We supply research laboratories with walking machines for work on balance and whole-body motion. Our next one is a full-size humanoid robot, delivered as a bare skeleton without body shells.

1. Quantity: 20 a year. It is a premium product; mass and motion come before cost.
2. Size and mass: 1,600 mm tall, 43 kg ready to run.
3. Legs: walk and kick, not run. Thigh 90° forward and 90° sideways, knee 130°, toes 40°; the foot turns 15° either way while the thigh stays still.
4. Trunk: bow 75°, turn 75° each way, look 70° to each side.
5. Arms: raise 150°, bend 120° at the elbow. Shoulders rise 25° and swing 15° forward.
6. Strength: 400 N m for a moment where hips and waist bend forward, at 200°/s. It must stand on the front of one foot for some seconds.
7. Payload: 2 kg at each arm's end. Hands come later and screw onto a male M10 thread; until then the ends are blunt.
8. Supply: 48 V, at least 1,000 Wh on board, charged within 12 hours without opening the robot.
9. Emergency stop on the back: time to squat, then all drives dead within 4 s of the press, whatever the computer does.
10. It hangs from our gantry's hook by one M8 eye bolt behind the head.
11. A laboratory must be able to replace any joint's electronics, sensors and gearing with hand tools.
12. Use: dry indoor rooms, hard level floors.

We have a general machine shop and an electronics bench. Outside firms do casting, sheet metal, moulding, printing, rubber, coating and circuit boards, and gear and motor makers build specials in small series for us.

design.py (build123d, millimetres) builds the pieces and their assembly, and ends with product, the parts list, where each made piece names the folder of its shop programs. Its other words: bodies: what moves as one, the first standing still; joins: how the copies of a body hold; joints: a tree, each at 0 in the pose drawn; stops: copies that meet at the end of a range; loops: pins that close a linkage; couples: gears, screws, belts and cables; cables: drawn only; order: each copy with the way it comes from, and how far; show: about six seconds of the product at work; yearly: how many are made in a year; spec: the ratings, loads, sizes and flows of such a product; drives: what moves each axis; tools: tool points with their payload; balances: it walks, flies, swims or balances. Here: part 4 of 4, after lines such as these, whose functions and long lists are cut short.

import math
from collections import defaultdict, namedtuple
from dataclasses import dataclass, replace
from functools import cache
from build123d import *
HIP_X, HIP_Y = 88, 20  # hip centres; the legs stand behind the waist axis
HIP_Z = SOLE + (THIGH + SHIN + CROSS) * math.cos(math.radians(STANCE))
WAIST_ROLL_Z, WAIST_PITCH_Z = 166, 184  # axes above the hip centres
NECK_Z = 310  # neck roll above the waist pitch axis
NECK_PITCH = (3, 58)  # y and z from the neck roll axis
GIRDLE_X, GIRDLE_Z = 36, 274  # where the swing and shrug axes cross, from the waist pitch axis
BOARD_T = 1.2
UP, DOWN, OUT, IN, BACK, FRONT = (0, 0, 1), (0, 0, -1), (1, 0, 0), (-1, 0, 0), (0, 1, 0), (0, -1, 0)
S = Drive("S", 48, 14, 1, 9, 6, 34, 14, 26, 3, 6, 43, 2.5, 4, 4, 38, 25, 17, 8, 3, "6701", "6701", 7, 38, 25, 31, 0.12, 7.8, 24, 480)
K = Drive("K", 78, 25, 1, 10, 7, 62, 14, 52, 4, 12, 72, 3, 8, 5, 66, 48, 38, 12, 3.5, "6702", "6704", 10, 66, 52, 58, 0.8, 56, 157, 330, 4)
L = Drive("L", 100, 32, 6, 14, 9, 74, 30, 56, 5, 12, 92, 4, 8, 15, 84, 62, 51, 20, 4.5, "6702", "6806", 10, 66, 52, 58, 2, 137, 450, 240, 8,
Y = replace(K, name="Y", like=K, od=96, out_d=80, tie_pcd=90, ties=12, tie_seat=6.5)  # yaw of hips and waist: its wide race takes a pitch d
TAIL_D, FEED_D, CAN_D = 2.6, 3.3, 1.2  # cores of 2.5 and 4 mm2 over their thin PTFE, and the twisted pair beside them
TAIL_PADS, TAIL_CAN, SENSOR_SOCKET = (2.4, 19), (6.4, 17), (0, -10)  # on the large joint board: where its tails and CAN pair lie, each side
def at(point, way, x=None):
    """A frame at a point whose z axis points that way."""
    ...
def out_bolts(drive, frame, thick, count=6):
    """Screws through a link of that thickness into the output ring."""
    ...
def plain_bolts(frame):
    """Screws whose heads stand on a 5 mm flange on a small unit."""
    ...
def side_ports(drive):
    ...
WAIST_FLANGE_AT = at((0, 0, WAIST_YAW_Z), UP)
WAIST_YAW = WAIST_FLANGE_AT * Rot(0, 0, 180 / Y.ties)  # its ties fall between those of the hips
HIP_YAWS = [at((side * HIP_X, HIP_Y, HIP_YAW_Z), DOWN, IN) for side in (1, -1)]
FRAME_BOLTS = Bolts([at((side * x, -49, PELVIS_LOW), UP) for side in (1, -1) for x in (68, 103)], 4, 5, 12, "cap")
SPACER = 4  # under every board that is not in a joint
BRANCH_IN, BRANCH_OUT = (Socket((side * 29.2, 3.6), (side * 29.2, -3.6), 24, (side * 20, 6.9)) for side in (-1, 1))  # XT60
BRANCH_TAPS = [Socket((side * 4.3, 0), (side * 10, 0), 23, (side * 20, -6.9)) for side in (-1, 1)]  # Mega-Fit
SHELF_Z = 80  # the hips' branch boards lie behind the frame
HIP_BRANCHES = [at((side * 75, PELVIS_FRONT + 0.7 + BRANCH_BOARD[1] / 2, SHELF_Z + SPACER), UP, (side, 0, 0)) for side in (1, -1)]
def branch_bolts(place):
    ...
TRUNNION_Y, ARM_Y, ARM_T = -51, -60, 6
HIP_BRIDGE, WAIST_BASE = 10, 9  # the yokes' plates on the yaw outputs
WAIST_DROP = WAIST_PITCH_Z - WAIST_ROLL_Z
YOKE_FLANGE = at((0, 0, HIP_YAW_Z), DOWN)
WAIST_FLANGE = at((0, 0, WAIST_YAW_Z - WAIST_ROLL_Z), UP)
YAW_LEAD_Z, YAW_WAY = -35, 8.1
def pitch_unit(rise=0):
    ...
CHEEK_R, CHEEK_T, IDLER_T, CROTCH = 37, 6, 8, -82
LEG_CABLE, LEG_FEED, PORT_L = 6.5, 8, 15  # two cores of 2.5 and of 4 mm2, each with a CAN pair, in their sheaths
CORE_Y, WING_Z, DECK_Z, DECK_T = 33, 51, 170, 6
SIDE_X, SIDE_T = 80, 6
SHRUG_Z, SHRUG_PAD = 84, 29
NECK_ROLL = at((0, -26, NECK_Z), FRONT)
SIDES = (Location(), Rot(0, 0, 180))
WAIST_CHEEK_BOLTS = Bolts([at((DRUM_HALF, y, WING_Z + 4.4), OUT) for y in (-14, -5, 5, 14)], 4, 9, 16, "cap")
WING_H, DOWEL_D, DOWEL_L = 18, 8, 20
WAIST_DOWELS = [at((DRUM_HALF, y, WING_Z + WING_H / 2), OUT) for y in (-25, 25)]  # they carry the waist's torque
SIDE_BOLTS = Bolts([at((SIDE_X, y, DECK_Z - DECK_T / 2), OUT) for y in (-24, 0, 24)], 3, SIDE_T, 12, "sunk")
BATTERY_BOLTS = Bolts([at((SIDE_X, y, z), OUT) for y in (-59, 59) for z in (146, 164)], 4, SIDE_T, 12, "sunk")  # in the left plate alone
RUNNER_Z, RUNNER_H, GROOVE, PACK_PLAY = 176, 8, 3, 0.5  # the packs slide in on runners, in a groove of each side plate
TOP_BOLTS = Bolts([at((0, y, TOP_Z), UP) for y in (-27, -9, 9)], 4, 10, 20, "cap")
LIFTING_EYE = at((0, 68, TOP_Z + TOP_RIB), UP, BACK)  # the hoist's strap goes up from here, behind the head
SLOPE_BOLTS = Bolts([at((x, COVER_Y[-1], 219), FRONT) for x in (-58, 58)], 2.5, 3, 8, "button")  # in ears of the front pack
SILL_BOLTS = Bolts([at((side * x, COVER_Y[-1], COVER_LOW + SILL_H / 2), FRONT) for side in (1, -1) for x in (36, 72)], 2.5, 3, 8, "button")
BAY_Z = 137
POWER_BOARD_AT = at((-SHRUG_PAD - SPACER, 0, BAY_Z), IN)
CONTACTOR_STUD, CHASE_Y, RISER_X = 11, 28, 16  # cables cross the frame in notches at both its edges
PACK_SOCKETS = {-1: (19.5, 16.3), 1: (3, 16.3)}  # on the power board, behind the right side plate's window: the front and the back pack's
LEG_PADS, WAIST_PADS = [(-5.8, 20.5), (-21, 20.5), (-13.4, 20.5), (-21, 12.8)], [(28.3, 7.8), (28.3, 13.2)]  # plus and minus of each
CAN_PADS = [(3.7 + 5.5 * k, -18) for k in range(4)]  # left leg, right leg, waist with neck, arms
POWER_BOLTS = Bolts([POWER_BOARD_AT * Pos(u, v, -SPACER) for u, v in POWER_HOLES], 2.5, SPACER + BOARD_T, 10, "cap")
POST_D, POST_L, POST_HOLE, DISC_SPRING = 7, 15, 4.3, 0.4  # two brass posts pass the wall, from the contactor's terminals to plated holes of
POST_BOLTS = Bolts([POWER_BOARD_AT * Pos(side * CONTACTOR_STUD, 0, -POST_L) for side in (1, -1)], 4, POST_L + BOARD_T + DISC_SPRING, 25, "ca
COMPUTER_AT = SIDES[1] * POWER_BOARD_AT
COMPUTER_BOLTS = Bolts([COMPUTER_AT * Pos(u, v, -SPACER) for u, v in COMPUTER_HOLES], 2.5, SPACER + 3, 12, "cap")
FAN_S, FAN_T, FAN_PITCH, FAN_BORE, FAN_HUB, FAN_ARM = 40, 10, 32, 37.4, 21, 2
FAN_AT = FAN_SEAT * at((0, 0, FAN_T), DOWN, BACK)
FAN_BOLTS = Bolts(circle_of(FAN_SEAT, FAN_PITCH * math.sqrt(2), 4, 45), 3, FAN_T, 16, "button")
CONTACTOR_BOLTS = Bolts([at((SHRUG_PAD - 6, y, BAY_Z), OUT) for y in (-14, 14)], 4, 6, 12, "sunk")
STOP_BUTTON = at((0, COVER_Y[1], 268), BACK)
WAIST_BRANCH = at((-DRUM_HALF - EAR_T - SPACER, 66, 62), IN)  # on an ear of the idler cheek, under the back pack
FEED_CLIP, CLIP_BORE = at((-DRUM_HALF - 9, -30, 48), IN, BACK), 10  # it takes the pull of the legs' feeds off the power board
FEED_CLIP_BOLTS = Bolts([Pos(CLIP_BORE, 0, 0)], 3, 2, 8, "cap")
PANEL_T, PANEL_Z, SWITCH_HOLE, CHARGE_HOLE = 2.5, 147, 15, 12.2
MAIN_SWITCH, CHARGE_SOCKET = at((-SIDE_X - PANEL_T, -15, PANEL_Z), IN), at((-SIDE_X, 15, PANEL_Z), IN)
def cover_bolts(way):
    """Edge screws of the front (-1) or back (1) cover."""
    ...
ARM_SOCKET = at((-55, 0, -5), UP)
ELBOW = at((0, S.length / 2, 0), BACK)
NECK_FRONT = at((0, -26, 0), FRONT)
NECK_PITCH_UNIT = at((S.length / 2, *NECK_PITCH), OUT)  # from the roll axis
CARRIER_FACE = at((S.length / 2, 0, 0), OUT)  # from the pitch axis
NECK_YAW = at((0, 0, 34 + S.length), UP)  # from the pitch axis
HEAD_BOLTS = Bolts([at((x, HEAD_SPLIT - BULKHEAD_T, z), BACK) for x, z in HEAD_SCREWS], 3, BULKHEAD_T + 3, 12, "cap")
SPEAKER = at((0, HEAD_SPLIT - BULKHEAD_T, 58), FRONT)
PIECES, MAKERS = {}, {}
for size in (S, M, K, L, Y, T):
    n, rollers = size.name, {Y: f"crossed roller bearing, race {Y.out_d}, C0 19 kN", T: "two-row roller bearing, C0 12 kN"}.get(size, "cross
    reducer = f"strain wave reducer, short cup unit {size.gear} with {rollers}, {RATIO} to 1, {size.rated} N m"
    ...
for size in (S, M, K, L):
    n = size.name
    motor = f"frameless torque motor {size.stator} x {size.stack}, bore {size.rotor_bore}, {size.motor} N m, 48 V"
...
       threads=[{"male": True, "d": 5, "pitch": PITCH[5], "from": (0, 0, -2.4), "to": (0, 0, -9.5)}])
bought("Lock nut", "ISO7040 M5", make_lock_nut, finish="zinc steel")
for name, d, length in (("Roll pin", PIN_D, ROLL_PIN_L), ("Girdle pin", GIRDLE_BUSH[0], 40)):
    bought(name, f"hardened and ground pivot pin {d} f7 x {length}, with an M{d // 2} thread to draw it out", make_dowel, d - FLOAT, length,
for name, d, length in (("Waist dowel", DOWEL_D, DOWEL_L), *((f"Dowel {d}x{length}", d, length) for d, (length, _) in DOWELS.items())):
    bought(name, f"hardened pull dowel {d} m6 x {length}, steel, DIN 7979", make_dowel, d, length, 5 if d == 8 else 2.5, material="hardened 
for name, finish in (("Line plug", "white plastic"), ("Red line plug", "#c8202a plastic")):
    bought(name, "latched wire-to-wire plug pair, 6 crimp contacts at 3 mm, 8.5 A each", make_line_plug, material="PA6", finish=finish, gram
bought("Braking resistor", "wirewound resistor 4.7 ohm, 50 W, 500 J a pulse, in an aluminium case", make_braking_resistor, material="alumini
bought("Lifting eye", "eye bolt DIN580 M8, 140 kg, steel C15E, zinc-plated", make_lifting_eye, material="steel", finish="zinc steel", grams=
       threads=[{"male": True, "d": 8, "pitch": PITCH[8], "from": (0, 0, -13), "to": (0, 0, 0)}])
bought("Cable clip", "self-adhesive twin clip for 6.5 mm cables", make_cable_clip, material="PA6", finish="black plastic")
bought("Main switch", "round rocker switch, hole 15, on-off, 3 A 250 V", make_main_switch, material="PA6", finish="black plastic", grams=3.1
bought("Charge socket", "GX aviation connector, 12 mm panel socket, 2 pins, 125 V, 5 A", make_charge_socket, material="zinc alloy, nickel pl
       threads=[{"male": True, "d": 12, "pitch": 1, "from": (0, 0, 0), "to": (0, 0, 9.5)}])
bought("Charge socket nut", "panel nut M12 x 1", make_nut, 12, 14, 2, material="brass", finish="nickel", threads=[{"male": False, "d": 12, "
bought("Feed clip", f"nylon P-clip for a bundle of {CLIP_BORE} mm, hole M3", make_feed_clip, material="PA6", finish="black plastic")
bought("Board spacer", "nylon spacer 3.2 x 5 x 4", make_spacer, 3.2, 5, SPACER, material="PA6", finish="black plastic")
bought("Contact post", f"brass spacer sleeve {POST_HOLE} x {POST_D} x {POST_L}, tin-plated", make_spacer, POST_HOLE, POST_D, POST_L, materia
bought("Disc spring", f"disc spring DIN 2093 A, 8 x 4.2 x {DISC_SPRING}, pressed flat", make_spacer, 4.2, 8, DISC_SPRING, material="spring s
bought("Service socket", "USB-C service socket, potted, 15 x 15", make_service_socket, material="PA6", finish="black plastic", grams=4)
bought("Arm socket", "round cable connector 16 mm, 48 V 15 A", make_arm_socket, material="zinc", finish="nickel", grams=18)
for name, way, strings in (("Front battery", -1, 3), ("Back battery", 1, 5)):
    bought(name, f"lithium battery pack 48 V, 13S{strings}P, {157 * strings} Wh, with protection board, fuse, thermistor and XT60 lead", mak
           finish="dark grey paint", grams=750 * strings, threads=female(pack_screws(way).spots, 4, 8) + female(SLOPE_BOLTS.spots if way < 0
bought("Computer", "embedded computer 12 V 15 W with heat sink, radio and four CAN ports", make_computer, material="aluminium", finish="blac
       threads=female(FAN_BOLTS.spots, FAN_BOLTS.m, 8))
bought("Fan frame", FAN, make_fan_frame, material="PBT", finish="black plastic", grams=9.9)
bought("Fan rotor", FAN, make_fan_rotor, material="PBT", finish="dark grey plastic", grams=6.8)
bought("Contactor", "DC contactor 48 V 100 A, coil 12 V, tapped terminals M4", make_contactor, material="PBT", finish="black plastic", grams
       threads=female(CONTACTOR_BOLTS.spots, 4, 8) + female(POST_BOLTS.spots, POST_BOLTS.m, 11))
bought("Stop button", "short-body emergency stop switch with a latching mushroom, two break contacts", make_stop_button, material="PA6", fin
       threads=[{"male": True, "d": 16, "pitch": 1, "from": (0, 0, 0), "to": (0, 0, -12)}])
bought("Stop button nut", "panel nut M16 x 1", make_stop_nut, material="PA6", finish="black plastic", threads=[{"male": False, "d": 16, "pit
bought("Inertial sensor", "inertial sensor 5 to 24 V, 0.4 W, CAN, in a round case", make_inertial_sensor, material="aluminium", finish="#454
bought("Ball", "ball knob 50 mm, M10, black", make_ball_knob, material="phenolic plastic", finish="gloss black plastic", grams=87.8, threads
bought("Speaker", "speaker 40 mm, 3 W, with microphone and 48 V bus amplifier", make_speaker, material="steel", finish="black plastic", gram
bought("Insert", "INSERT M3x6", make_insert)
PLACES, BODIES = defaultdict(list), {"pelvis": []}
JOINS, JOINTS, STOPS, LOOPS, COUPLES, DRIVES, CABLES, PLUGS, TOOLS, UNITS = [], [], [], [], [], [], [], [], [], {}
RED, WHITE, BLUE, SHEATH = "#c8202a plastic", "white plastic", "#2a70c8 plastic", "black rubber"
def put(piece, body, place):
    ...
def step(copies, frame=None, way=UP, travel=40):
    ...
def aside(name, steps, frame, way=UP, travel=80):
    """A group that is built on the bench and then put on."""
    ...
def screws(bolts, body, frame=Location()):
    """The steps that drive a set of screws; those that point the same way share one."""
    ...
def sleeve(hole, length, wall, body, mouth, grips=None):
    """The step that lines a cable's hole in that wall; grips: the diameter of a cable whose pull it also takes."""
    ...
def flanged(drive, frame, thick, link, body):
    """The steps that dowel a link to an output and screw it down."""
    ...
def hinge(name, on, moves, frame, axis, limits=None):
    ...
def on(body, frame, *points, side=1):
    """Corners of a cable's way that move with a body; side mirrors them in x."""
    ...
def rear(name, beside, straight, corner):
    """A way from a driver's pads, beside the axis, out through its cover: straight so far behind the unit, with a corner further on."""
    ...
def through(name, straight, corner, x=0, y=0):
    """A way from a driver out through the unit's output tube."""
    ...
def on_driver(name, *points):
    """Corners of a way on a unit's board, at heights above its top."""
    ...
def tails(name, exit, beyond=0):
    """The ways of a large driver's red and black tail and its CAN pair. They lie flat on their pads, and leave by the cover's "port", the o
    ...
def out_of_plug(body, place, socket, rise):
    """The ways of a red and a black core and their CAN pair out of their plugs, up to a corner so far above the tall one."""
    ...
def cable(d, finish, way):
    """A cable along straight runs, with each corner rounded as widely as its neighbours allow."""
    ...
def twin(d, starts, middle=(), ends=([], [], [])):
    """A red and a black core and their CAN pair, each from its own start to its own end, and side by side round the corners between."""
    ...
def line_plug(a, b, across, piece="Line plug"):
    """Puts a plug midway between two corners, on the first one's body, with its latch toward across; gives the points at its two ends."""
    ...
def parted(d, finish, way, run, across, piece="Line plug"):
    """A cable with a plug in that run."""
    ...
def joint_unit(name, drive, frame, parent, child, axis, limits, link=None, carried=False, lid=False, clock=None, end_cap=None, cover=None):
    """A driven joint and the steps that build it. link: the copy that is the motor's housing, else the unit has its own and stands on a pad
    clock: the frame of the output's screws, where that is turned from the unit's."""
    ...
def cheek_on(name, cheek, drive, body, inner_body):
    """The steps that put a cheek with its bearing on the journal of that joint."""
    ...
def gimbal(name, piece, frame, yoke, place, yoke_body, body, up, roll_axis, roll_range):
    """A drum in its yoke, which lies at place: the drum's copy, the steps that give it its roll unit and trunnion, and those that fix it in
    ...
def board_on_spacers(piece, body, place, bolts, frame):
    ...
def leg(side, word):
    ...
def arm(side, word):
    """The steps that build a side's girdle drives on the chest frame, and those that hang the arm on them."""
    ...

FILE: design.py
def arm_cables(side, b, place, upper, elbow, fore):
    along = lambda body, frame: lambda *points: on(body, frame, *points, side=side)
    post, clavicle, fork, forearm = along(b("girdle post"), CHEST), along(b("clavicle"), CHEST), along(b("elbow fork"), elbow), along(b("forearm"), fore)
    pitch, socket = b("shoulder pitch"), ARM_SOCKET.position.X
    cable(4, RED, through(b("girdle swing"), 3, 15) + post((GIRDLE_X, -16, 240), (GIRDLE_X, -46, 240)) + clavicle((66, -53, 232), (76, -30, 211)) + rear(pitch, BACK, -2, 14)[::-1])
    low, high = Vector(103, -66, 202), Vector(118, -52, 257)  # the plug between them swings clear of the chest's cover
    ends = line_plug(*clavicle(low, high), FRONT)
    for finish, shift in ((RED, 1.6), (SHEATH, -1.6)):
        first, second = ((body, point + Vector(side * shift, 0, 0)) for body, point in ends)
        cable(3, finish, rear(pitch, (side, -shift / 2, -1), -2, 14) + clavicle((95 + shift, -26, 203), (97 + shift, -52, 172), low + (shift, 0, 0)) + [first])
        cable(3, finish, [second] + clavicle(high + (shift, 0, -shift)) + through(b("shoulder roll"), 4, 24, side * shift)[::-1])
    cable(3, SHEATH, on(b("clavicle"), place, (socket + 2.5, 0, -16), (socket + 2.5, 0, -48), (socket + 2.5, 0, -65)) + rear(pitch, (-side, 0, 1), -2, 10)[::-1])
    parted(3.5, SHEATH, rear(b("shoulder roll"), UP, 6, 24) + on(b("upper arm"), upper, (0, 48, -36), (0, 44, -88)) + rear(b("arm twist"), FRONT, 16, 34)[::-1], 3, BACK)
    # The feed enters the elbow along its axis, and the onward lead stays on the forearm, so neither bends with the joint.
    parted(3.5, RED, through(b("arm twist"), 14, 27) + fork((34, 0, 52), (42, 27, 54), (50, 24, 2)) + through(b("elbow"), 6, 26)[::-1], 4, (side, 0, 0), "Red line plug")
    port = on(b("forearm"), fore * ELBOW * side_ports(S)[side < 0], (0, 0, S.seat / 2 - 1), (0, 0, S.od / 2), (0, 0, 38))
    parted(3.5, WHITE, port + forearm((36, 36, -14), (4, 40, -46)) + rear(b("forearm twist"), OUT, 16, 28)[::-1], 3, BACK)


def neck_and_head():
    roll = CHEST * Pos(0, 0, NECK_Z)
    pitch = roll * Pos(0, *NECK_PITCH)
    top = pitch * NECK_YAW
    steps = joint_unit("neck roll", S, CHEST * NECK_ROLL, "chest", "neck", list(BACK), (-30, 30))
    steps += [step(put("Neck link", "neck", roll), roll, FRONT), *screws(out_bolts(S, roll * NECK_FRONT, 6), "neck")]
    steps += joint_unit("neck pitch", S, roll * NECK_PITCH_UNIT, "neck", "head carrier", list(OUT), (-40, 40))
    steps += [step(put("Head carrier", "head carrier", pitch), pitch, OUT, 70), *screws(out_bolts(S, pitch * CARRIER_FACE, 6), "head carrier")]
    steps += joint_unit("neck yaw", S, top, "head carrier", "head", list(UP), (-80, 80))
    bulkhead, speaker, face = put("Head bulkhead", "head", top), put("Speaker", "head", top * SPEAKER), put("Face", "head", top)
    inserts = [put("Insert", "head", top * spot) for spot in HEAD_BOLTS.spots]
    JOINS.extend([[speaker, bulkhead, "glue"], *[[insert, face, "press"] for insert in inserts]])  # the inserts are melted in
    parted(2.5, RED, rear("neck roll", IN, 7, 20) + on("neck", roll, (-40, 40, 24)) + rear("neck pitch", DOWN, 6, 16)[::-1], 3, IN, "Red line plug")
    parted(2, BLUE, through("neck pitch", 6, 17) + on("head carrier", pitch, (38, -6, 50), (14, -38, 82)) + on("head", top, (1, -32, 22)) + through("neck yaw", 6, 22, 1)[::-1], 3, (1, -1, 0))
    steps += [PLUGS.pop(), step(bulkhead, top), *screws(plain_bolts(top), "head"), step(speaker, top, FRONT), *aside("face", [step(face), step(inserts, top, BACK, 15)], top, FRONT, 130)]  # that plug lies inside the head
    for finish, y in ((RED, 0.65), (SHEATH, -0.65)):
        cable(1.2, finish, through("neck yaw", 6, 16 - y, -1.1, y) + on("head", top, (-1.1, 16 + y, 26 - y), (-1.1, 16 + y, 38)))
    return steps + [step(put("Head back", "head", top), top, BACK, 90), *screws(HEAD_BOLTS, "head", top)]


def trunk_cables():
    chest, pelvis = lambda *points: on("chest", CHEST, *points), lambda *points: on("pelvis", PELVIS, *points)
    under = POWER_BOARD_AT.position.X
    face, y = under - BOARD_T, CHASE_Y
    on_board = lambda u, v, rise=0: (face - rise, u, BAY_Z - v)
    for way, z in ((1, 131), (-1, 113)):  # the packs' leads, which are pulled out through the right side plate's window
        plug = on_board(*PACK_SOCKETS[way], 16)
        cable(6, SHEATH, chest((-73, way * (CORE_Y + PACK_PLAY), z), (-73, plug[1], min(z, plug[2])), plug))
    cable(2, WHITE, chest((under, -y, BAY_Z - 4), (-5, -y - 2, BAY_Z - 4), (-5, -22, BAY_Z - 4)))  # the contactor's coil
    cable(3, SHEATH, chest((under, -y, BAY_Z + 1), (44, -y - 2, BAY_Z + 1), (48, -24, BAY_Z - 1)))  # computer
    cable(1.2, RED, on("chest", CHEST * COMPUTER_AT * FAN_AT, (0, -FAN_S / 2, 0.6), (0, -28, 0.6)) + on("chest", CHEST * COMPUTER_AT, (-29, 10, 14), (-24, 10, 14)))  # its fan
    cable(4, RED, chest((under, -y, BAY_Z + 11), (SHRUG_PAD, -y, BAY_Z + 11), (GIRDLE_X + 14, -y - 1.5, BAY_Z + 11)) + rear("left girdle swing", OUT, 8, 21)[::-1])
    cable(4, RED, rear("right girdle swing", IN, 6, 12))
    cable(3, SHEATH, chest((under, -y, BAY_Z - 10), (-8, -y, BAY_Z - 10), (-8, -y, SHRUG_Z + 3)) + rear("right shrug crank", UP, 6, 21)[::-1])
    parted(3, SHEATH, rear("right shrug crank", DOWN, 6, 12)[:2] + rear("left shrug crank", DOWN, 6, 12)[1::-1], 1, DOWN)
    parted(3, SHEATH, chest((under, y, BAY_Z + 8), (-RISER_X, y, BAY_Z + 8), (-RISER_X, y, 160), (-RISER_X, y, 256), (-16, 58, 294)) + rear("neck roll", OUT, 7, 24)[::-1], 3, IN)
    for finish, s in ((WHITE, 1.5), (RED, -1.5)):  # a pair for each contact of the stop button
        x, (_, back, z) = RISER_X - s, STOP_BUTTON.position
        for v, terminal in ((y - 0.2, back - 27), (y + 2.5, back - 20)):
            cable(1.4, finish, chest((under, v, BAY_Z + s), (x, v, BAY_Z + s), (x, v, 160), (x, v, z + s), (x + 2 + 2 * (v - y), terminal, z + s), (7.8, terminal, z + s)))
    plug = lambda socket, rise=9: out_of_plug("chest", CHEST * WAIST_BRANCH, socket, rise)
    twin(TAIL_D, [chest(on_board(*pad), on_board(*pad, 20 + 4 * k)) for k, pad in enumerate([*WAIST_PADS, CAN_PADS[2]])], chest((-66, 28.5, 100), (-94, 30, 92)), plug(BRANCH_IN))
    twin(TAIL_D, tails("waist pitch", "port", 20), chest((-84, 60, 18)), plug(BRANCH_OUT))
    twin(TAIL_D, tails("waist roll", "tube", 30), on("waist drum", CHEST, (-50, 148, -WAIST_DROP), (-72, 90, -5)) + chest((-100, 73, 25)), plug(BRANCH_TAPS[1], 12))
    low = [way + on("waist yoke", PELVIS * Pos(0, 0, WAIST_ROLL_Z), *((x, y, YAW_LEAD_Z + z) for y in (-34, -64, -88))) for way, (x, z) in zip(tails("waist yaw", "tube", 15), ((-1.35, 0), (1.35, 0), (0, 1.5)))]
    twin(TAIL_D, low, chest((-92, -88, 22), (-102, 20, 22)), plug(BRANCH_TAPS[0], 12))
    u, v, w = (FEED_CLIP * Pos(0, 0, CLIP_BORE / 2 + 1)).position
    for k, side in enumerate((1, -1)):
        starts = [chest(on_board(*pad), on_board(*pad, 16 + 4.5 * n)) for n, pad in enumerate([*LEG_PADS[2 * k:2 * k + 2], CAN_PADS[k]], 2 * k)]
        x, front = -52 - 9 * k, HIP_BRANCHES[0].position.Y - 38
        slack = pelvis((x + 12 - 6 * k, front, FEED_Z + 2), (side * 112, front, FEED_Z + 2), (side * 112, front + 26, FEED_Z + 2))  # for the waist's yaw
        twin(FEED_D, starts, chest((x, -24.5 - 4 * k, 100), (u, v + 1.7 - 3.4 * k, w + 14), (u, v + 1.7 - 3.4 * k, w - 24 + 3.4 * k), (x - 10, -62 - 4 * k, 24)) + slack, out_of_plug("pelvis", PELVIS * HIP_BRANCHES[k], BRANCH_IN, FEED_Z - SHELF_Z - SPACER - BOARD_T - BRANCH_IN.top))
    for finish, s in ((RED, 1), (SHEATH, -1)):
        _, y, z = MAIN_SWITCH.position
        cable(1.6, RED if s > 0 else WHITE, chest((face, -26 + 1.7 * s, 158), (face - 8, -26 + 1.7 * s, 158), (-54, y, z + 3.5 * s), (MAIN_SWITCH.position.X + 19, y, z + 3.5 * s)))
        _, y, z = CHARGE_SOCKET.position
        cable(1.6, finish, chest((face, 27 + 2 * s, 158), (face - 8, 27 + 2 * s, 158), (-60, y + 2.7 * s, z), (10 - SIDE_X, y + 2.7 * s, z)))
    u, v = SENSOR_SOCKET
    cable(1.6, SHEATH, on_driver("waist yaw", (u, v + 2.5, 0.9), (u, v + 7.5, 0.9), (u, v + 7.5, 6), (u, v + 7.5, 7.5), (u, v + 5, 11)))  # inertial sensor


def robot():
    pelvis, sensor = put("Pelvis", "pelvis", PELVIS), put("Inertial sensor", "pelvis", PELVIS * WAIST_YAW * Pos(0, 0, -K.length))
    order = [step(pelvis), *joint_unit("waist yaw", Y, PELVIS * WAIST_YAW, "pelvis", "waist yoke", list(UP), (-90, 90), pelvis, clock=PELVIS * WAIST_FLANGE_AT), step(sensor, PELVIS, DOWN)]
    JOINS.append([sensor, UNITS["waist yaw"].cover, "glue"])
    for side, word, frame in zip((1, -1), ("Left", "Right"), HIP_YAWS):
        flange = PELVIS * Pos(side * HIP_X, HIP_Y, 0) * YOKE_FLANGE
        order += joint_unit(f"{word.lower()} hip yaw", Y, PELVIS * frame, "pelvis", f"{word.lower()} hip yoke", [0, 0, side], (-60, 60), pelvis, lid=True, clock=flange, end_cap="Ported end cap K")
        order += leg(side, word)
    order += [step(put("Pelvis frame", "pelvis", PELVIS), PELVIS, FRONT), *screws(FRAME_BOLTS, "pelvis", PELVIS)]
    for place in HIP_BRANCHES:
        order += board_on_spacers("Branch board", "pelvis", PELVIS * place, branch_bolts(place), PELVIS)

    waist = PELVIS * Pos(0, 0, WAIST_ROLL_Z)
    yoke = put("Waist yoke", "waist yoke", waist)
    order += [step(yoke, waist), *flanged(K, waist * WAIST_FLANGE, WAIST_BASE, yoke, "waist yoke"), sleeve(YAW_WAY, 15, yoke, "waist yoke", waist * at((0, ARM_Y - 3, YAW_LEAD_Z), FRONT), LEG_CABLE)]
    drum, roll, yoke_screws = gimbal("waist roll", "Waist drum", waist, yoke, waist, "waist yoke", "waist drum", -1, list(BACK), (-30, 30))
    # Straight ahead the front cover reaches the pelvis frame at 87.
    pitch = joint_unit("waist pitch", L, CHEST * pitch_unit(), "waist drum", "chest", list(OUT), (-30, 90), drum)
    order += aside("waist", [step(drum), *pitch, *roll], waist, UP, 100) + yoke_screws

    frame = put("Chest frame", "chest", CHEST)
    arms = [arm(1, "Left"), arm(-1, "Right")]
    posts, fan = [CHEST * spot for spot in POST_BOLTS.spots], CHEST * COMPUTER_AT * FAN_AT
    core = [step(frame), step(put("Contactor", "chest", CHEST), CHEST, FRONT, 70), *screws(CONTACTOR_BOLTS, "chest", CHEST),
            *(sleeve(POST_D + 2, 6, frame, "chest", spot * Pos(0, 0, POST_L - SPACER), POST_D + 0.4) for spot in posts), step([put("Contact post", "chest", spot) for spot in posts], CHEST, IN, 30),
            *board_on_spacers("Power board", "chest", CHEST * POWER_BOARD_AT, POWER_BOLTS, CHEST), step([put("Disc spring", "chest", spot * Pos(0, 0, POST_L + BOARD_T)) for spot in posts], CHEST, IN, 30),
            *screws(POST_BOLTS, "chest", CHEST), *board_on_spacers("Computer", "chest", CHEST * COMPUTER_AT, COMPUTER_BOLTS, CHEST),
            step([put("Fan frame", "chest", fan), put("Fan rotor", "fan", fan)], fan, DOWN), *screws(FAN_BOLTS, "chest", CHEST * COMPUTER_AT), *arms[0][0], *arms[1][0]]
    hinge("fan", "chest", "fan", fan, list(OUT))
    cheek, pins = put("Waist cheek", "chest", CHEST), [put("Waist dowel", "chest", CHEST * spot * Pos(0, 0, 9 - DOWEL_L)) for spot in WAIST_DOWELS]
    idler = put("Waist idler cheek", "chest", CHEST * SIDES[1])
    JOINS.extend([pin, cheek, "press"] for pin in pins)
    order += [step(cheek, CHEST, OUT), step(pins, CHEST, OUT, 25), *flanged(L, CHEST * pitch_unit(), CHEEK_T, cheek, "chest"), *aside("chest core", core, CHEST, IN, 150)]
    order += cheek_on("waist pitch", idler, L, "chest", "waist drum") + board_on_spacers("Branch board", "chest", CHEST * WAIST_BRANCH, branch_bolts(WAIST_BRANCH), CHEST)
    order += [step(put("Feed clip", "chest", CHEST * FEED_CLIP), CHEST * FEED_CLIP, UP, 15), *screws(FEED_CLIP_BOLTS, "chest", CHEST * FEED_CLIP)]
    left, right, switch = put("Left side plate", "chest", CHEST), put("Right side plate", "chest", CHEST), put("Main switch", "chest", CHEST * MAIN_SWITCH)
    JOINS.append([switch, right, "snap"])
    panel = [step(right), step(switch, CHEST, IN, 30), step(put("Charge socket", "chest", CHEST * CHARGE_SOCKET), CHEST, OUT, 20),
             step(put("Charge socket nut", "chest", CHEST * CHARGE_SOCKET * Pos(0, 0, PANEL_T)), CHEST, IN, 15)]
    for half, plate in zip(SIDES, ([step(left, CHEST, OUT)], aside("switch panel", panel, CHEST, IN, 40))):
        order += [*screws(WAIST_CHEEK_BOLTS, "chest", CHEST * half), *plate, *screws(SIDE_BOLTS, "chest", CHEST * half)]
    order += [*(step(put(f"{name} battery", "chest", CHEST), CHEST, (0, way, 0), 100) for name, way in (("Front", -1), ("Back", 1))), *screws(BATTERY_BOLTS, "chest", CHEST)]
    order += [step(put("Chest top", "chest", CHEST), CHEST), *screws(TOP_BOLTS, "chest", CHEST), step(put("Stop button", "chest", CHEST * STOP_BUTTON), CHEST, BACK),
              step(put("Stop button nut", "chest", CHEST * STOP_BUTTON), CHEST, FRONT, 32), step(put("Lifting eye", "chest", CHEST * LIFTING_EYE), CHEST), *neck_and_head(), *arms[0][1], *arms[1][1]]
    trunk_cables()
    order += PLUGS
    front = [step(put("Front cover", "chest", CHEST)), step(put("Chest sill", "chest", CHEST), CHEST, BACK), *screws(SILL_BOLTS, "chest", CHEST)]
    order += [*aside("breastplate", front, CHEST, FRONT, 40), *screws(cover_bolts(-1), "chest", CHEST), step(put("Back cover", "chest", CHEST), CHEST, BACK), *screws(cover_bolts(1), "chest", CHEST)]
    return order + screws(SLOPE_BOLTS, "chest", CHEST)


PELVIS = Pos(0, 0, HIP_Z)
CHEST = PELVIS * Pos(0, 0, WAIST_PITCH_Z)
FEED_Z = 119.5  # the legs' feeds lie over the branch boards, and under the waist yoke's rails
ORDER = robot()


def copies(name):
    piece = MAKERS[name]()
    return [place * piece for place in PLACES[name]]


def pair(**angles):
    """Both sides' joints, each as one angle or (left, right)."""
    return {f"{word} {joint.replace('_', ' ')}": angle[k] if isinstance(angle, tuple) else angle for joint, angle in angles.items() for k, word in enumerate(("left", "right"))}


SHOW = [(pair(shoulder_roll=40, arm_twist=90, shrug_crank=15, girdle_swing=0), 0.7),
        ({**pair(shoulder_pitch=(-25, 45), elbow=95, forearm_twist=60, girdle_swing=(-8, 8), hip_pitch=(75, 0), knee=(110, 0), outer_ankle_crank=(20, 0), inner_ankle_crank=(20, 0), toe=(25, 0)),
          "waist yaw": 15, "neck yaw": -25}, 1.1),
        ({**pair(shoulder_roll=75, shoulder_pitch=(-10, 20), elbow=30, hip_pitch=(100, 0), knee=(5, 0), shin_twist=(10, 0)), "waist pitch": -12, "neck pitch": -15}, 0.8),
        ({**pair(hip_pitch=0, knee=0, shin_twist=0, outer_ankle_crank=0, inner_ankle_crank=0, toe=0, girdle_swing=0, shoulder_pitch=0), "waist yaw": 0, "waist pitch": 0, "neck pitch": 0}, 0.8),
        ({**pair(shoulder_roll=(60, 125), elbow=(60, 10), hip_roll=(0, 70), hip_yaw=(0, -20), forearm_twist=0), "waist roll": 18, "neck roll": -15, "neck yaw": -50}, 1),
        ({**pair(shoulder_roll=25, elbow=20, hip_roll=0, hip_yaw=0), "waist roll": 0, "waist pitch": 25, "neck roll": 0, "neck yaw": 0, "neck pitch": 20}, 1),
        ({**pair(shoulder_roll=0, arm_twist=0, elbow=0, shrug_crank=0), "waist pitch": 0, "neck pitch": 0}, 0.8)]

if __name__ == "__main__":
    assembly = Compound(children=[
        *copies("Pelvis"),  # Pelvis
        *copies("Rotor shaft K"),  # Rotor shaft K

        *copies("Tapped end cap K"),  # Tapped end cap K
        *copies("Output tube M"),  # Output tube M
        *copies("Joint board K"),  # Joint board K
        *copies("Cover K"),  # Cover K
        *copies("Ported end cap K"),  # Ported end cap K
        *copies("Lid K"),  # Lid K
        *copies("Hip yoke"),  # Hip yoke
        *copies("Hip drum"),  # Hip drum
        *copies("Motor housing K"),  # Motor housing K
        *copies("End cap K"),  # End cap K
        *copies("Bearing ring"),  # Bearing ring
        *copies("Trunnion cap"),  # Trunnion cap
        *copies("Rotor shaft L"),  # Rotor shaft L
        *copies("Tapped end cap L"),  # Tapped end cap L
        *copies("Output tube L"),  # Output tube L
        *copies("Cover L"),  # Cover L
        *copies("Left thigh"),  # Left thigh
        *copies("Left hip cheek"),  # Left hip cheek
        *copies("Thigh board"),  # Thigh board
        *copies("Shin"),  # Shin
        *copies("Left knee ring"),  # Left knee ring
        *copies("Knee cover"),  # Knee cover
        *copies("Motor housing S"),  # Motor housing S
        *copies("Rotor shaft S"),  # Rotor shaft S
        *copies("End cap S"),  # End cap S
        *copies("Output tube T"),  # Output tube T
        *copies("Joint board S"),  # Joint board S
        *copies("Cover S"),  # Cover S
        *copies("Lower shin"),  # Lower shin
        *copies("Ankle cross"),  # Ankle cross
        *copies("Foot"),  # Foot
        *copies("Toe ring"),  # Toe ring
        *copies("Toe"),  # Toe
        *copies("Toe cheek"),  # Toe cheek
        *copies("Toe end cap"),  # Toe end cap
        *copies("Output tube S"),  # Output tube S
        *copies("Sole"),  # Sole
        *copies("Toe sole"),  # Toe sole
        *copies("Rotor shaft M"),  # Rotor shaft M
        *copies("Tapped end cap M"),  # Tapped end cap M
        *copies("Joint board M"),  # Joint board M
        *copies("Lid M"),  # Lid M
        *copies("Ankle board"),  # Ankle board
        *copies("Ankle crank"),  # Ankle crank
        *copies("Outer ankle rod"),  # Outer ankle rod
        *copies("Inner ankle rod"),  # Inner ankle rod
        *copies("Left knee cheek"),  # Left knee cheek
        *copies("Right thigh"),  # Right thigh
        *copies("Right hip cheek"),  # Right hip cheek
        *copies("Right knee ring"),  # Right knee ring
        *copies("Right knee cheek"),  # Right knee cheek
        *copies("Pelvis frame"),  # Pelvis frame
        *copies("Branch board"),  # Branch board
        *copies("Waist yoke"),  # Waist yoke
        *copies("Waist drum"),  # Waist drum
        *copies("Chest frame"),  # Chest frame
        *copies("Motor housing M"),  # Motor housing M
        *copies("End cap M"),  # End cap M
        *copies("Cover M"),  # Cover M
        *copies("Girdle post"),  # Girdle post
        *copies("Left clavicle"),  # Left clavicle
        *copies("Shrug crank"),  # Shrug crank
        *copies("Strut"),  # Strut
        *copies("Shoulder bracket"),  # Shoulder bracket
        *copies("Upper arm"),  # Upper arm
        *copies("Elbow fork"),  # Elbow fork
        *copies("Forearm link"),  # Forearm link
        *copies("Tapped end cap S"),  # Tapped end cap S
        *copies("Cone hub"),  # Cone hub
        *copies("Forearm cone"),  # Forearm cone
        *copies("Elbow cheek"),  # Elbow cheek
        *copies("Right clavicle"),  # Right clavicle
        *copies("Power board"),  # Power board
        *copies("Waist cheek"),  # Waist cheek
        *copies("Waist idler cheek"),  # Waist idler cheek
        *copies("Left side plate"),  # Left side plate
        *copies("Right side plate"),  # Right side plate
        *copies("Chest top"),  # Chest top
        *copies("Neck link"),  # Neck link
        *copies("Head carrier"),  # Head carrier
        *copies("Head bulkhead"),  # Head bulkhead
        *copies("Face"),  # Face
        *copies("Head back"),  # Head back
        *copies("Front cover"),  # Front cover
        *copies("Chest sill"),  # Chest sill
        *copies("Back cover"),  # Back cover
        *copies("Inertial sensor"),  # Inertial sensor
        *copies("Stator K"),  # Stator K
        *copies("Magnet rotor K"),  # Magnet rotor K
        *copies("Bearing 6702 inner ring"),  # Bearing 6702 inner ring
        *copies("Bearing 6702 outer ring"),  # Bearing 6702 outer ring
        *copies("Wave washer 6702"),  # Wave washer 6702
        *copies("Wave generator Y"),  # Wave generator Y
        *copies("Flexspline Y"),  # Flexspline Y
        *copies("Output ring Y"),  # Output ring Y
        *copies("Circular spline Y"),  # Circular spline Y
        *copies("Bearing outer ring Y"),  # Bearing outer ring Y
        *copies("Lip seal Y"),  # Lip seal Y
        *copies("Inner seal Y"),  # Inner seal Y
        *copies("Motor encoder ring M"),  # Motor encoder ring M
        *copies("Output encoder ring M"),  # Output encoder ring M
        *copies("Sleeve 5.2x2.5"),  # Sleeve 5.2x2.5
        *copies("Sleeve 16x7"),  # Sleeve 16x7
        *copies("Cap screw M3x30"),  # Cap screw M3x30
        *copies("Cap screw M2x5"),  # Cap screw M2x5
        *copies("Countersunk screw M2x6"),  # Countersunk screw M2x6
        *copies("Cap screw M3x16"),  # Cap screw M3x16
        *copies("Dowel 4x12"),  # Dowel 4x12
        *copies("Countersunk screw M4x16"),  # Countersunk screw M4x16
        *copies("Wave generator K"),  # Wave generator K
        *copies("Flexspline K"),  # Flexspline K
        *copies("Output ring K"),  # Output ring K
        *copies("Circular spline K"),  # Circular spline K
        *copies("Bearing outer ring K"),  # Bearing outer ring K
        *copies("Lip seal K"),  # Lip seal K
        *copies("Inner seal K"),  # Inner seal K
        *copies("Countersunk screw M2x16"),  # Countersunk screw M2x16
        *copies("Countersunk screw M2x20"),  # Countersunk screw M2x20
        *copies("Cap screw M3x55"),  # Cap screw M3x55
        *copies("Trunnion bush"),  # Trunnion bush
        *copies("Trunnion sleeve"),  # Trunnion sleeve
        *copies("Cap screw M2.5x6"),  # Cap screw M2.5x6
        *copies("Countersunk screw M4x12"),  # Countersunk screw M4x12
        *copies("Cap screw M3x8"),  # Cap screw M3x8
        *copies("Stator L"),  # Stator L
        *copies("Magnet rotor L"),  # Magnet rotor L
        *copies("Wave generator L"),  # Wave generator L
        *copies("Flexspline L"),  # Flexspline L
        *copies("Output ring L"),  # Output ring L
        *copies("Circular spline L"),  # Circular spline L
        *copies("Bearing outer ring L"),  # Bearing outer ring L
        *copies("Lip seal L"),  # Lip seal L
        *copies("Inner seal L"),  # Inner seal L
        *copies("Brake body"),  # Brake body
        *copies("Brake disc"),  # Brake disc
        *copies("Sleeve 5.2x13.5"),  # Sleeve 5.2x13.5
        *copies("Sleeve 24x10"),  # Sleeve 24x10
        *copies("Countersunk screw M2.5x8"),  # Countersunk screw M2.5x8
        *copies("Cap screw M4x55"),  # Cap screw M4x55
        *copies("Service socket"),  # Service socket
        *copies("Sleeve 8.1x15"),  # Sleeve 8.1x15
        *copies("Sleeve 9.2x15"),  # Sleeve 9.2x15
        *copies("Cable clip"),  # Cable clip
        *copies("Dowel 8x16"),  # Dowel 8x16
        *copies("Countersunk screw M5x16"),  # Countersunk screw M5x16
        *copies("Sleeve 4.2x6"),  # Sleeve 4.2x6
        *copies("Braking resistor"),  # Braking resistor
        *copies("Cap screw M3x6"),  # Cap screw M3x6
        *copies("Bearing 6806 inner ring"),  # Bearing 6806 inner ring
        *copies("Bearing 6806 outer ring"),  # Bearing 6806 outer ring
        *copies("Countersunk screw M4x14"),  # Countersunk screw M4x14
        *copies("Board spacer"),  # Board spacer
        *copies("Cap screw M3x10"),  # Cap screw M3x10
        *copies("Sleeve 7x16"),  # Sleeve 7x16
        *copies("Cap screw M5x20"),  # Cap screw M5x20
        *copies("Cap screw M3x45"),  # Cap screw M3x45
        *copies("Stator S"),  # Stator S
        *copies("Magnet rotor S"),  # Magnet rotor S
        *copies("Bearing 6701 inner ring"),  # Bearing 6701 inner ring
        *copies("Bearing 6701 outer ring"),  # Bearing 6701 outer ring
        *copies("Wave washer 6701"),  # Wave washer 6701
        *copies("Wave generator T"),  # Wave generator T
        *copies("Flexspline T"),  # Flexspline T
        *copies("Output ring T"),  # Output ring T
        *copies("Circular spline T"),  # Circular spline T
        *copies("Bearing outer ring T"),  # Bearing outer ring T
        *copies("Lip seal T"),  # Lip seal T
        *copies("Inner seal T"),  # Inner seal T
        *copies("Motor encoder ring S"),  # Motor encoder ring S
        *copies("Output encoder ring S"),  # Output encoder ring S
        *copies("Sleeve 3.2x2.5"),  # Sleeve 3.2x2.5
        *copies("Sleeve 9x7"),  # Sleeve 9x7
        *copies("Countersunk screw M2x30"),  # Countersunk screw M2x30
        *copies("Cap screw M2.5x60"),  # Cap screw M2.5x60
        *copies("Pitch screw"),  # Pitch screw
        *copies("Lock nut"),  # Lock nut
        *copies("Wave generator S"),  # Wave generator S
        *copies("Flexspline S"),  # Flexspline S
        *copies("Output ring S"),  # Output ring S
        *copies("Circular spline S"),  # Circular spline S
        *copies("Bearing outer ring S"),  # Bearing outer ring S
        *copies("Lip seal S"),  # Lip seal S
        *copies("Inner seal S"),  # Inner seal S
        *copies("Cap screw M2.5x40"),  # Cap screw M2.5x40
        *copies("Sleeve 5x5"),  # Sleeve 5x5
        *copies("Countersunk screw M3x12"),  # Countersunk screw M3x12
        *copies("Roll pin"),  # Roll pin
        *copies("Sole sensor"),  # Sole sensor
        *copies("Bush"),  # Bush
        *copies("Short bush"),  # Short bush
        *copies("Stator M"),  # Stator M
        *copies("Magnet rotor M"),  # Magnet rotor M
        *copies("Wave generator M"),  # Wave generator M
        *copies("Flexspline M"),  # Flexspline M
        *copies("Output ring M"),  # Output ring M
        *copies("Circular spline M"),  # Circular spline M
        *copies("Bearing outer ring M"),  # Bearing outer ring M
        *copies("Lip seal M"),  # Lip seal M
        *copies("Inner seal M"),  # Inner seal M
        *copies("Sleeve 4.2x2.5"),  # Sleeve 4.2x2.5
        *copies("Sleeve 16x2"),  # Sleeve 16x2
        *copies("Cap screw M2.5x45"),  # Cap screw M2.5x45
        *copies("Cap screw M2.5x10"),  # Cap screw M2.5x10
        *copies("Rod eye"),  # Rod eye
        *copies("Rod end ball"),  # Rod end ball
        *copies("Jam nut"),  # Jam nut
        *copies("Heel eye"),  # Heel eye
        *copies("Heel ball"),  # Heel ball
        *copies("Button screw M5x20"),  # Button screw M5x20
        *copies("Bearing 6804 inner ring"),  # Bearing 6804 inner ring
        *copies("Bearing 6804 outer ring"),  # Bearing 6804 outer ring
        *copies("Sleeve 16x10"),  # Sleeve 16x10
        *copies("Sleeve 7.5x6"),  # Sleeve 7.5x6
        *copies("Line plug"),  # Line plug
        *copies("Cap screw M4x12"),  # Cap screw M4x12
        *copies("Cap screw M2.5x50"),  # Cap screw M2.5x50
        *copies("Cap screw M2.5x55"),  # Cap screw M2.5x55
        *copies("Sleeve 7x3.5"),  # Sleeve 7x3.5
        *copies("Girdle pin"),  # Girdle pin
        *copies("Girdle bush"),  # Girdle bush
        *copies("Arm socket"),  # Arm socket
        *copies("Strut race"),  # Strut race
        *copies("Strut ball"),  # Strut ball
        *copies("Button screw M4x22"),  # Button screw M4x22
        *copies("Sleeve 9x11"),  # Sleeve 9x11
        *copies("Sleeve 9x4"),  # Sleeve 9x4
        *copies("Ball"),  # Ball
        *copies("Button screw M2.5x8"),  # Button screw M2.5x8
        *copies("Red line plug"),  # Red line plug
        *copies("Contactor"),  # Contactor
        *copies("Sleeve 9x6"),  # Sleeve 9x6
        *copies("Contact post"),  # Contact post
        *copies("Disc spring"),  # Disc spring
        *copies("Cap screw M4x25"),  # Cap screw M4x25
        *copies("Computer"),  # Computer
        *copies("Cap screw M2.5x12"),  # Cap screw M2.5x12
        *copies("Fan frame"),  # Fan frame
        *copies("Fan rotor"),  # Fan rotor
        *copies("Button screw M3x16"),  # Button screw M3x16
        *copies("Waist dowel"),  # Waist dowel
        *copies("Feed clip"),  # Feed clip
        *copies("Main switch"),  # Main switch
        *copies("Charge socket"),  # Charge socket
        *copies("Charge socket nut"),  # Charge socket nut
        *copies("Cap screw M4x16"),  # Cap screw M4x16
        *copies("Front battery"),  # Front battery
        *copies("Back battery"),  # Back battery
        *copies("Cap screw M4x20"),  # Cap screw M4x20
        *copies("Stop button"),  # Stop button
        *copies("Stop button nut"),  # Stop button nut
        *copies("Lifting eye"),  # Lifting eye
        *copies("Speaker"),  # Speaker
        *copies("Insert"),  # Insert
        *copies("Cap screw M3x12"),  # Cap screw M3x12
    ])

product = {
    "name": "Slim humanoid robot, 1600 mm, bare skeleton",
    "yearly": 20,
    "pieces": {name: PIECES[name] for name in PLACES},
    "bodies": BODIES,
    "joins": JOINS,
    "joints": JOINTS,
    "stops": STOPS,
    "loops": LOOPS,
    "couples": COUPLES,
    "drives": DRIVES,
    "tools": TOOLS,
    "balances": True,
    # Rails: 48 V for the drives, 40 A on average and 100 A for seconds. Each pack plugs into the power board, where it has an ideal diode and a fuse of its own, 30 and 40 A, so neither charges the other.
    # Two brass posts lead to the contactor and back; behind it come the branch fuses: each leg 40 A on 4 mm2, waist 30 A on 2.5 mm2, each arm 15 A on 1 mm2, shrugs 8 A on 0.5 mm2, neck 4 A on 0.25 mm2.
    # Each branch board fuses yaw and roll at 20 A; the thigh board fuses hip pitch, knee and shin at 30, 20 and 15 A.
    # Precharge: 5 ohm behind a slow 1 A fuse lift the bus in 30 ms. The boards' converters start at 29 V, and the contactor waits for 84% of the packs' voltage.
    # 12 V, 3.5 A, from the power board's converter, which the main switch turns on, for computer, its fan (red lead), contactor coil and stop circuit.
    # 8 V, 0.15 A, for gates, sole sensor and inertial sensor, and 3.3 V for the logic, on each joint, thigh and ankle board. Charging: 54.6 V, 3 A, from the socket through a fuse and a diode to each pack.
    # The bus runs on from driver to driver: 48 V, ground and a CAN pair, in one sheath or as a red, a black and a thin strand. The cores in a sheath, the ties and the plugs on the boards are not drawn
    # A spliced stub plugs into each small and middle joint board; the large ones have flat soldered tails, which plug into a thigh or branch board. The last plug of a line holds its 120 ohm.
    # A lead is threaded with its crimped contacts one behind the other, and these then click into their housing; a pick frees them again. The XT plugs of hip pitch, waist pitch and knee pass their covers' ports whole.
    # Line plugs outside the covers part the arms at each joint, the neck, and the shrugs.
    # Each of the 36 frameless motors: the three-phase bridge of the joint board in its own end cap (S 8 A, M 15 A, K 60 A), by its red, white and blue phase wires through the cap.
    # Both encoder rings of a joint: two sensors on that board, no cable.
    # Thermistors and the three brakes: that board's input and brake output; their thin wires lie beside the phases and are not drawn
    # Legs: red and black pair from the chest to the branch board on the pelvis; from there a pair each to hip yaw and hip roll, and the long loop to the thigh board.
    # Thigh board: inner loop (power) and short outer loop (CAN) to hip pitch, short loop to the knee, long loop to the upper ankle board, white lead to the braking resistor,
    # which a comparator switches in from 58 V: 700 W a leg. These two take all that the drives feed back, since the ideal diodes let none into the packs.
    # Ankle boards: a link to the driver behind each; red, black and white (CAN) from the upper to the lower; black lead to shin twist, white lead to sole sensor and on to the toe.
    # Waist: a pair to the branch board under the back pack, and from there one each to pitch, roll and yaw. The inertial sensor plugs into the yaw driver's socket for 8 V and CAN, and takes 50 mA.
    # Arms: swing, then red leads to shoulder pitch (with the arm socket) and roll, on to twist, elbow and forearm twist. Shrugs: one lead to both. Neck: roll, pitch, yaw, speaker.
    # Stop button: two break contacts, by the red and the white pair, each with its own timer chip and switch in series with the contactor's coil. The computer reads them at once and has
    # 3.0 s, within 4%, to bring the robot down into a squat; then the coil is cut in 10 ms and the brakes fall in, whatever it does. It stays on, and must enable the drivers anew.
    "cables": CABLES,
    "order": ORDER,
    "show": [{"move": move, "seconds": seconds} for move, seconds in SHOW],
    "spec": {"grams": 43000, "size": [None, None, 1600], "volts": 48},
}
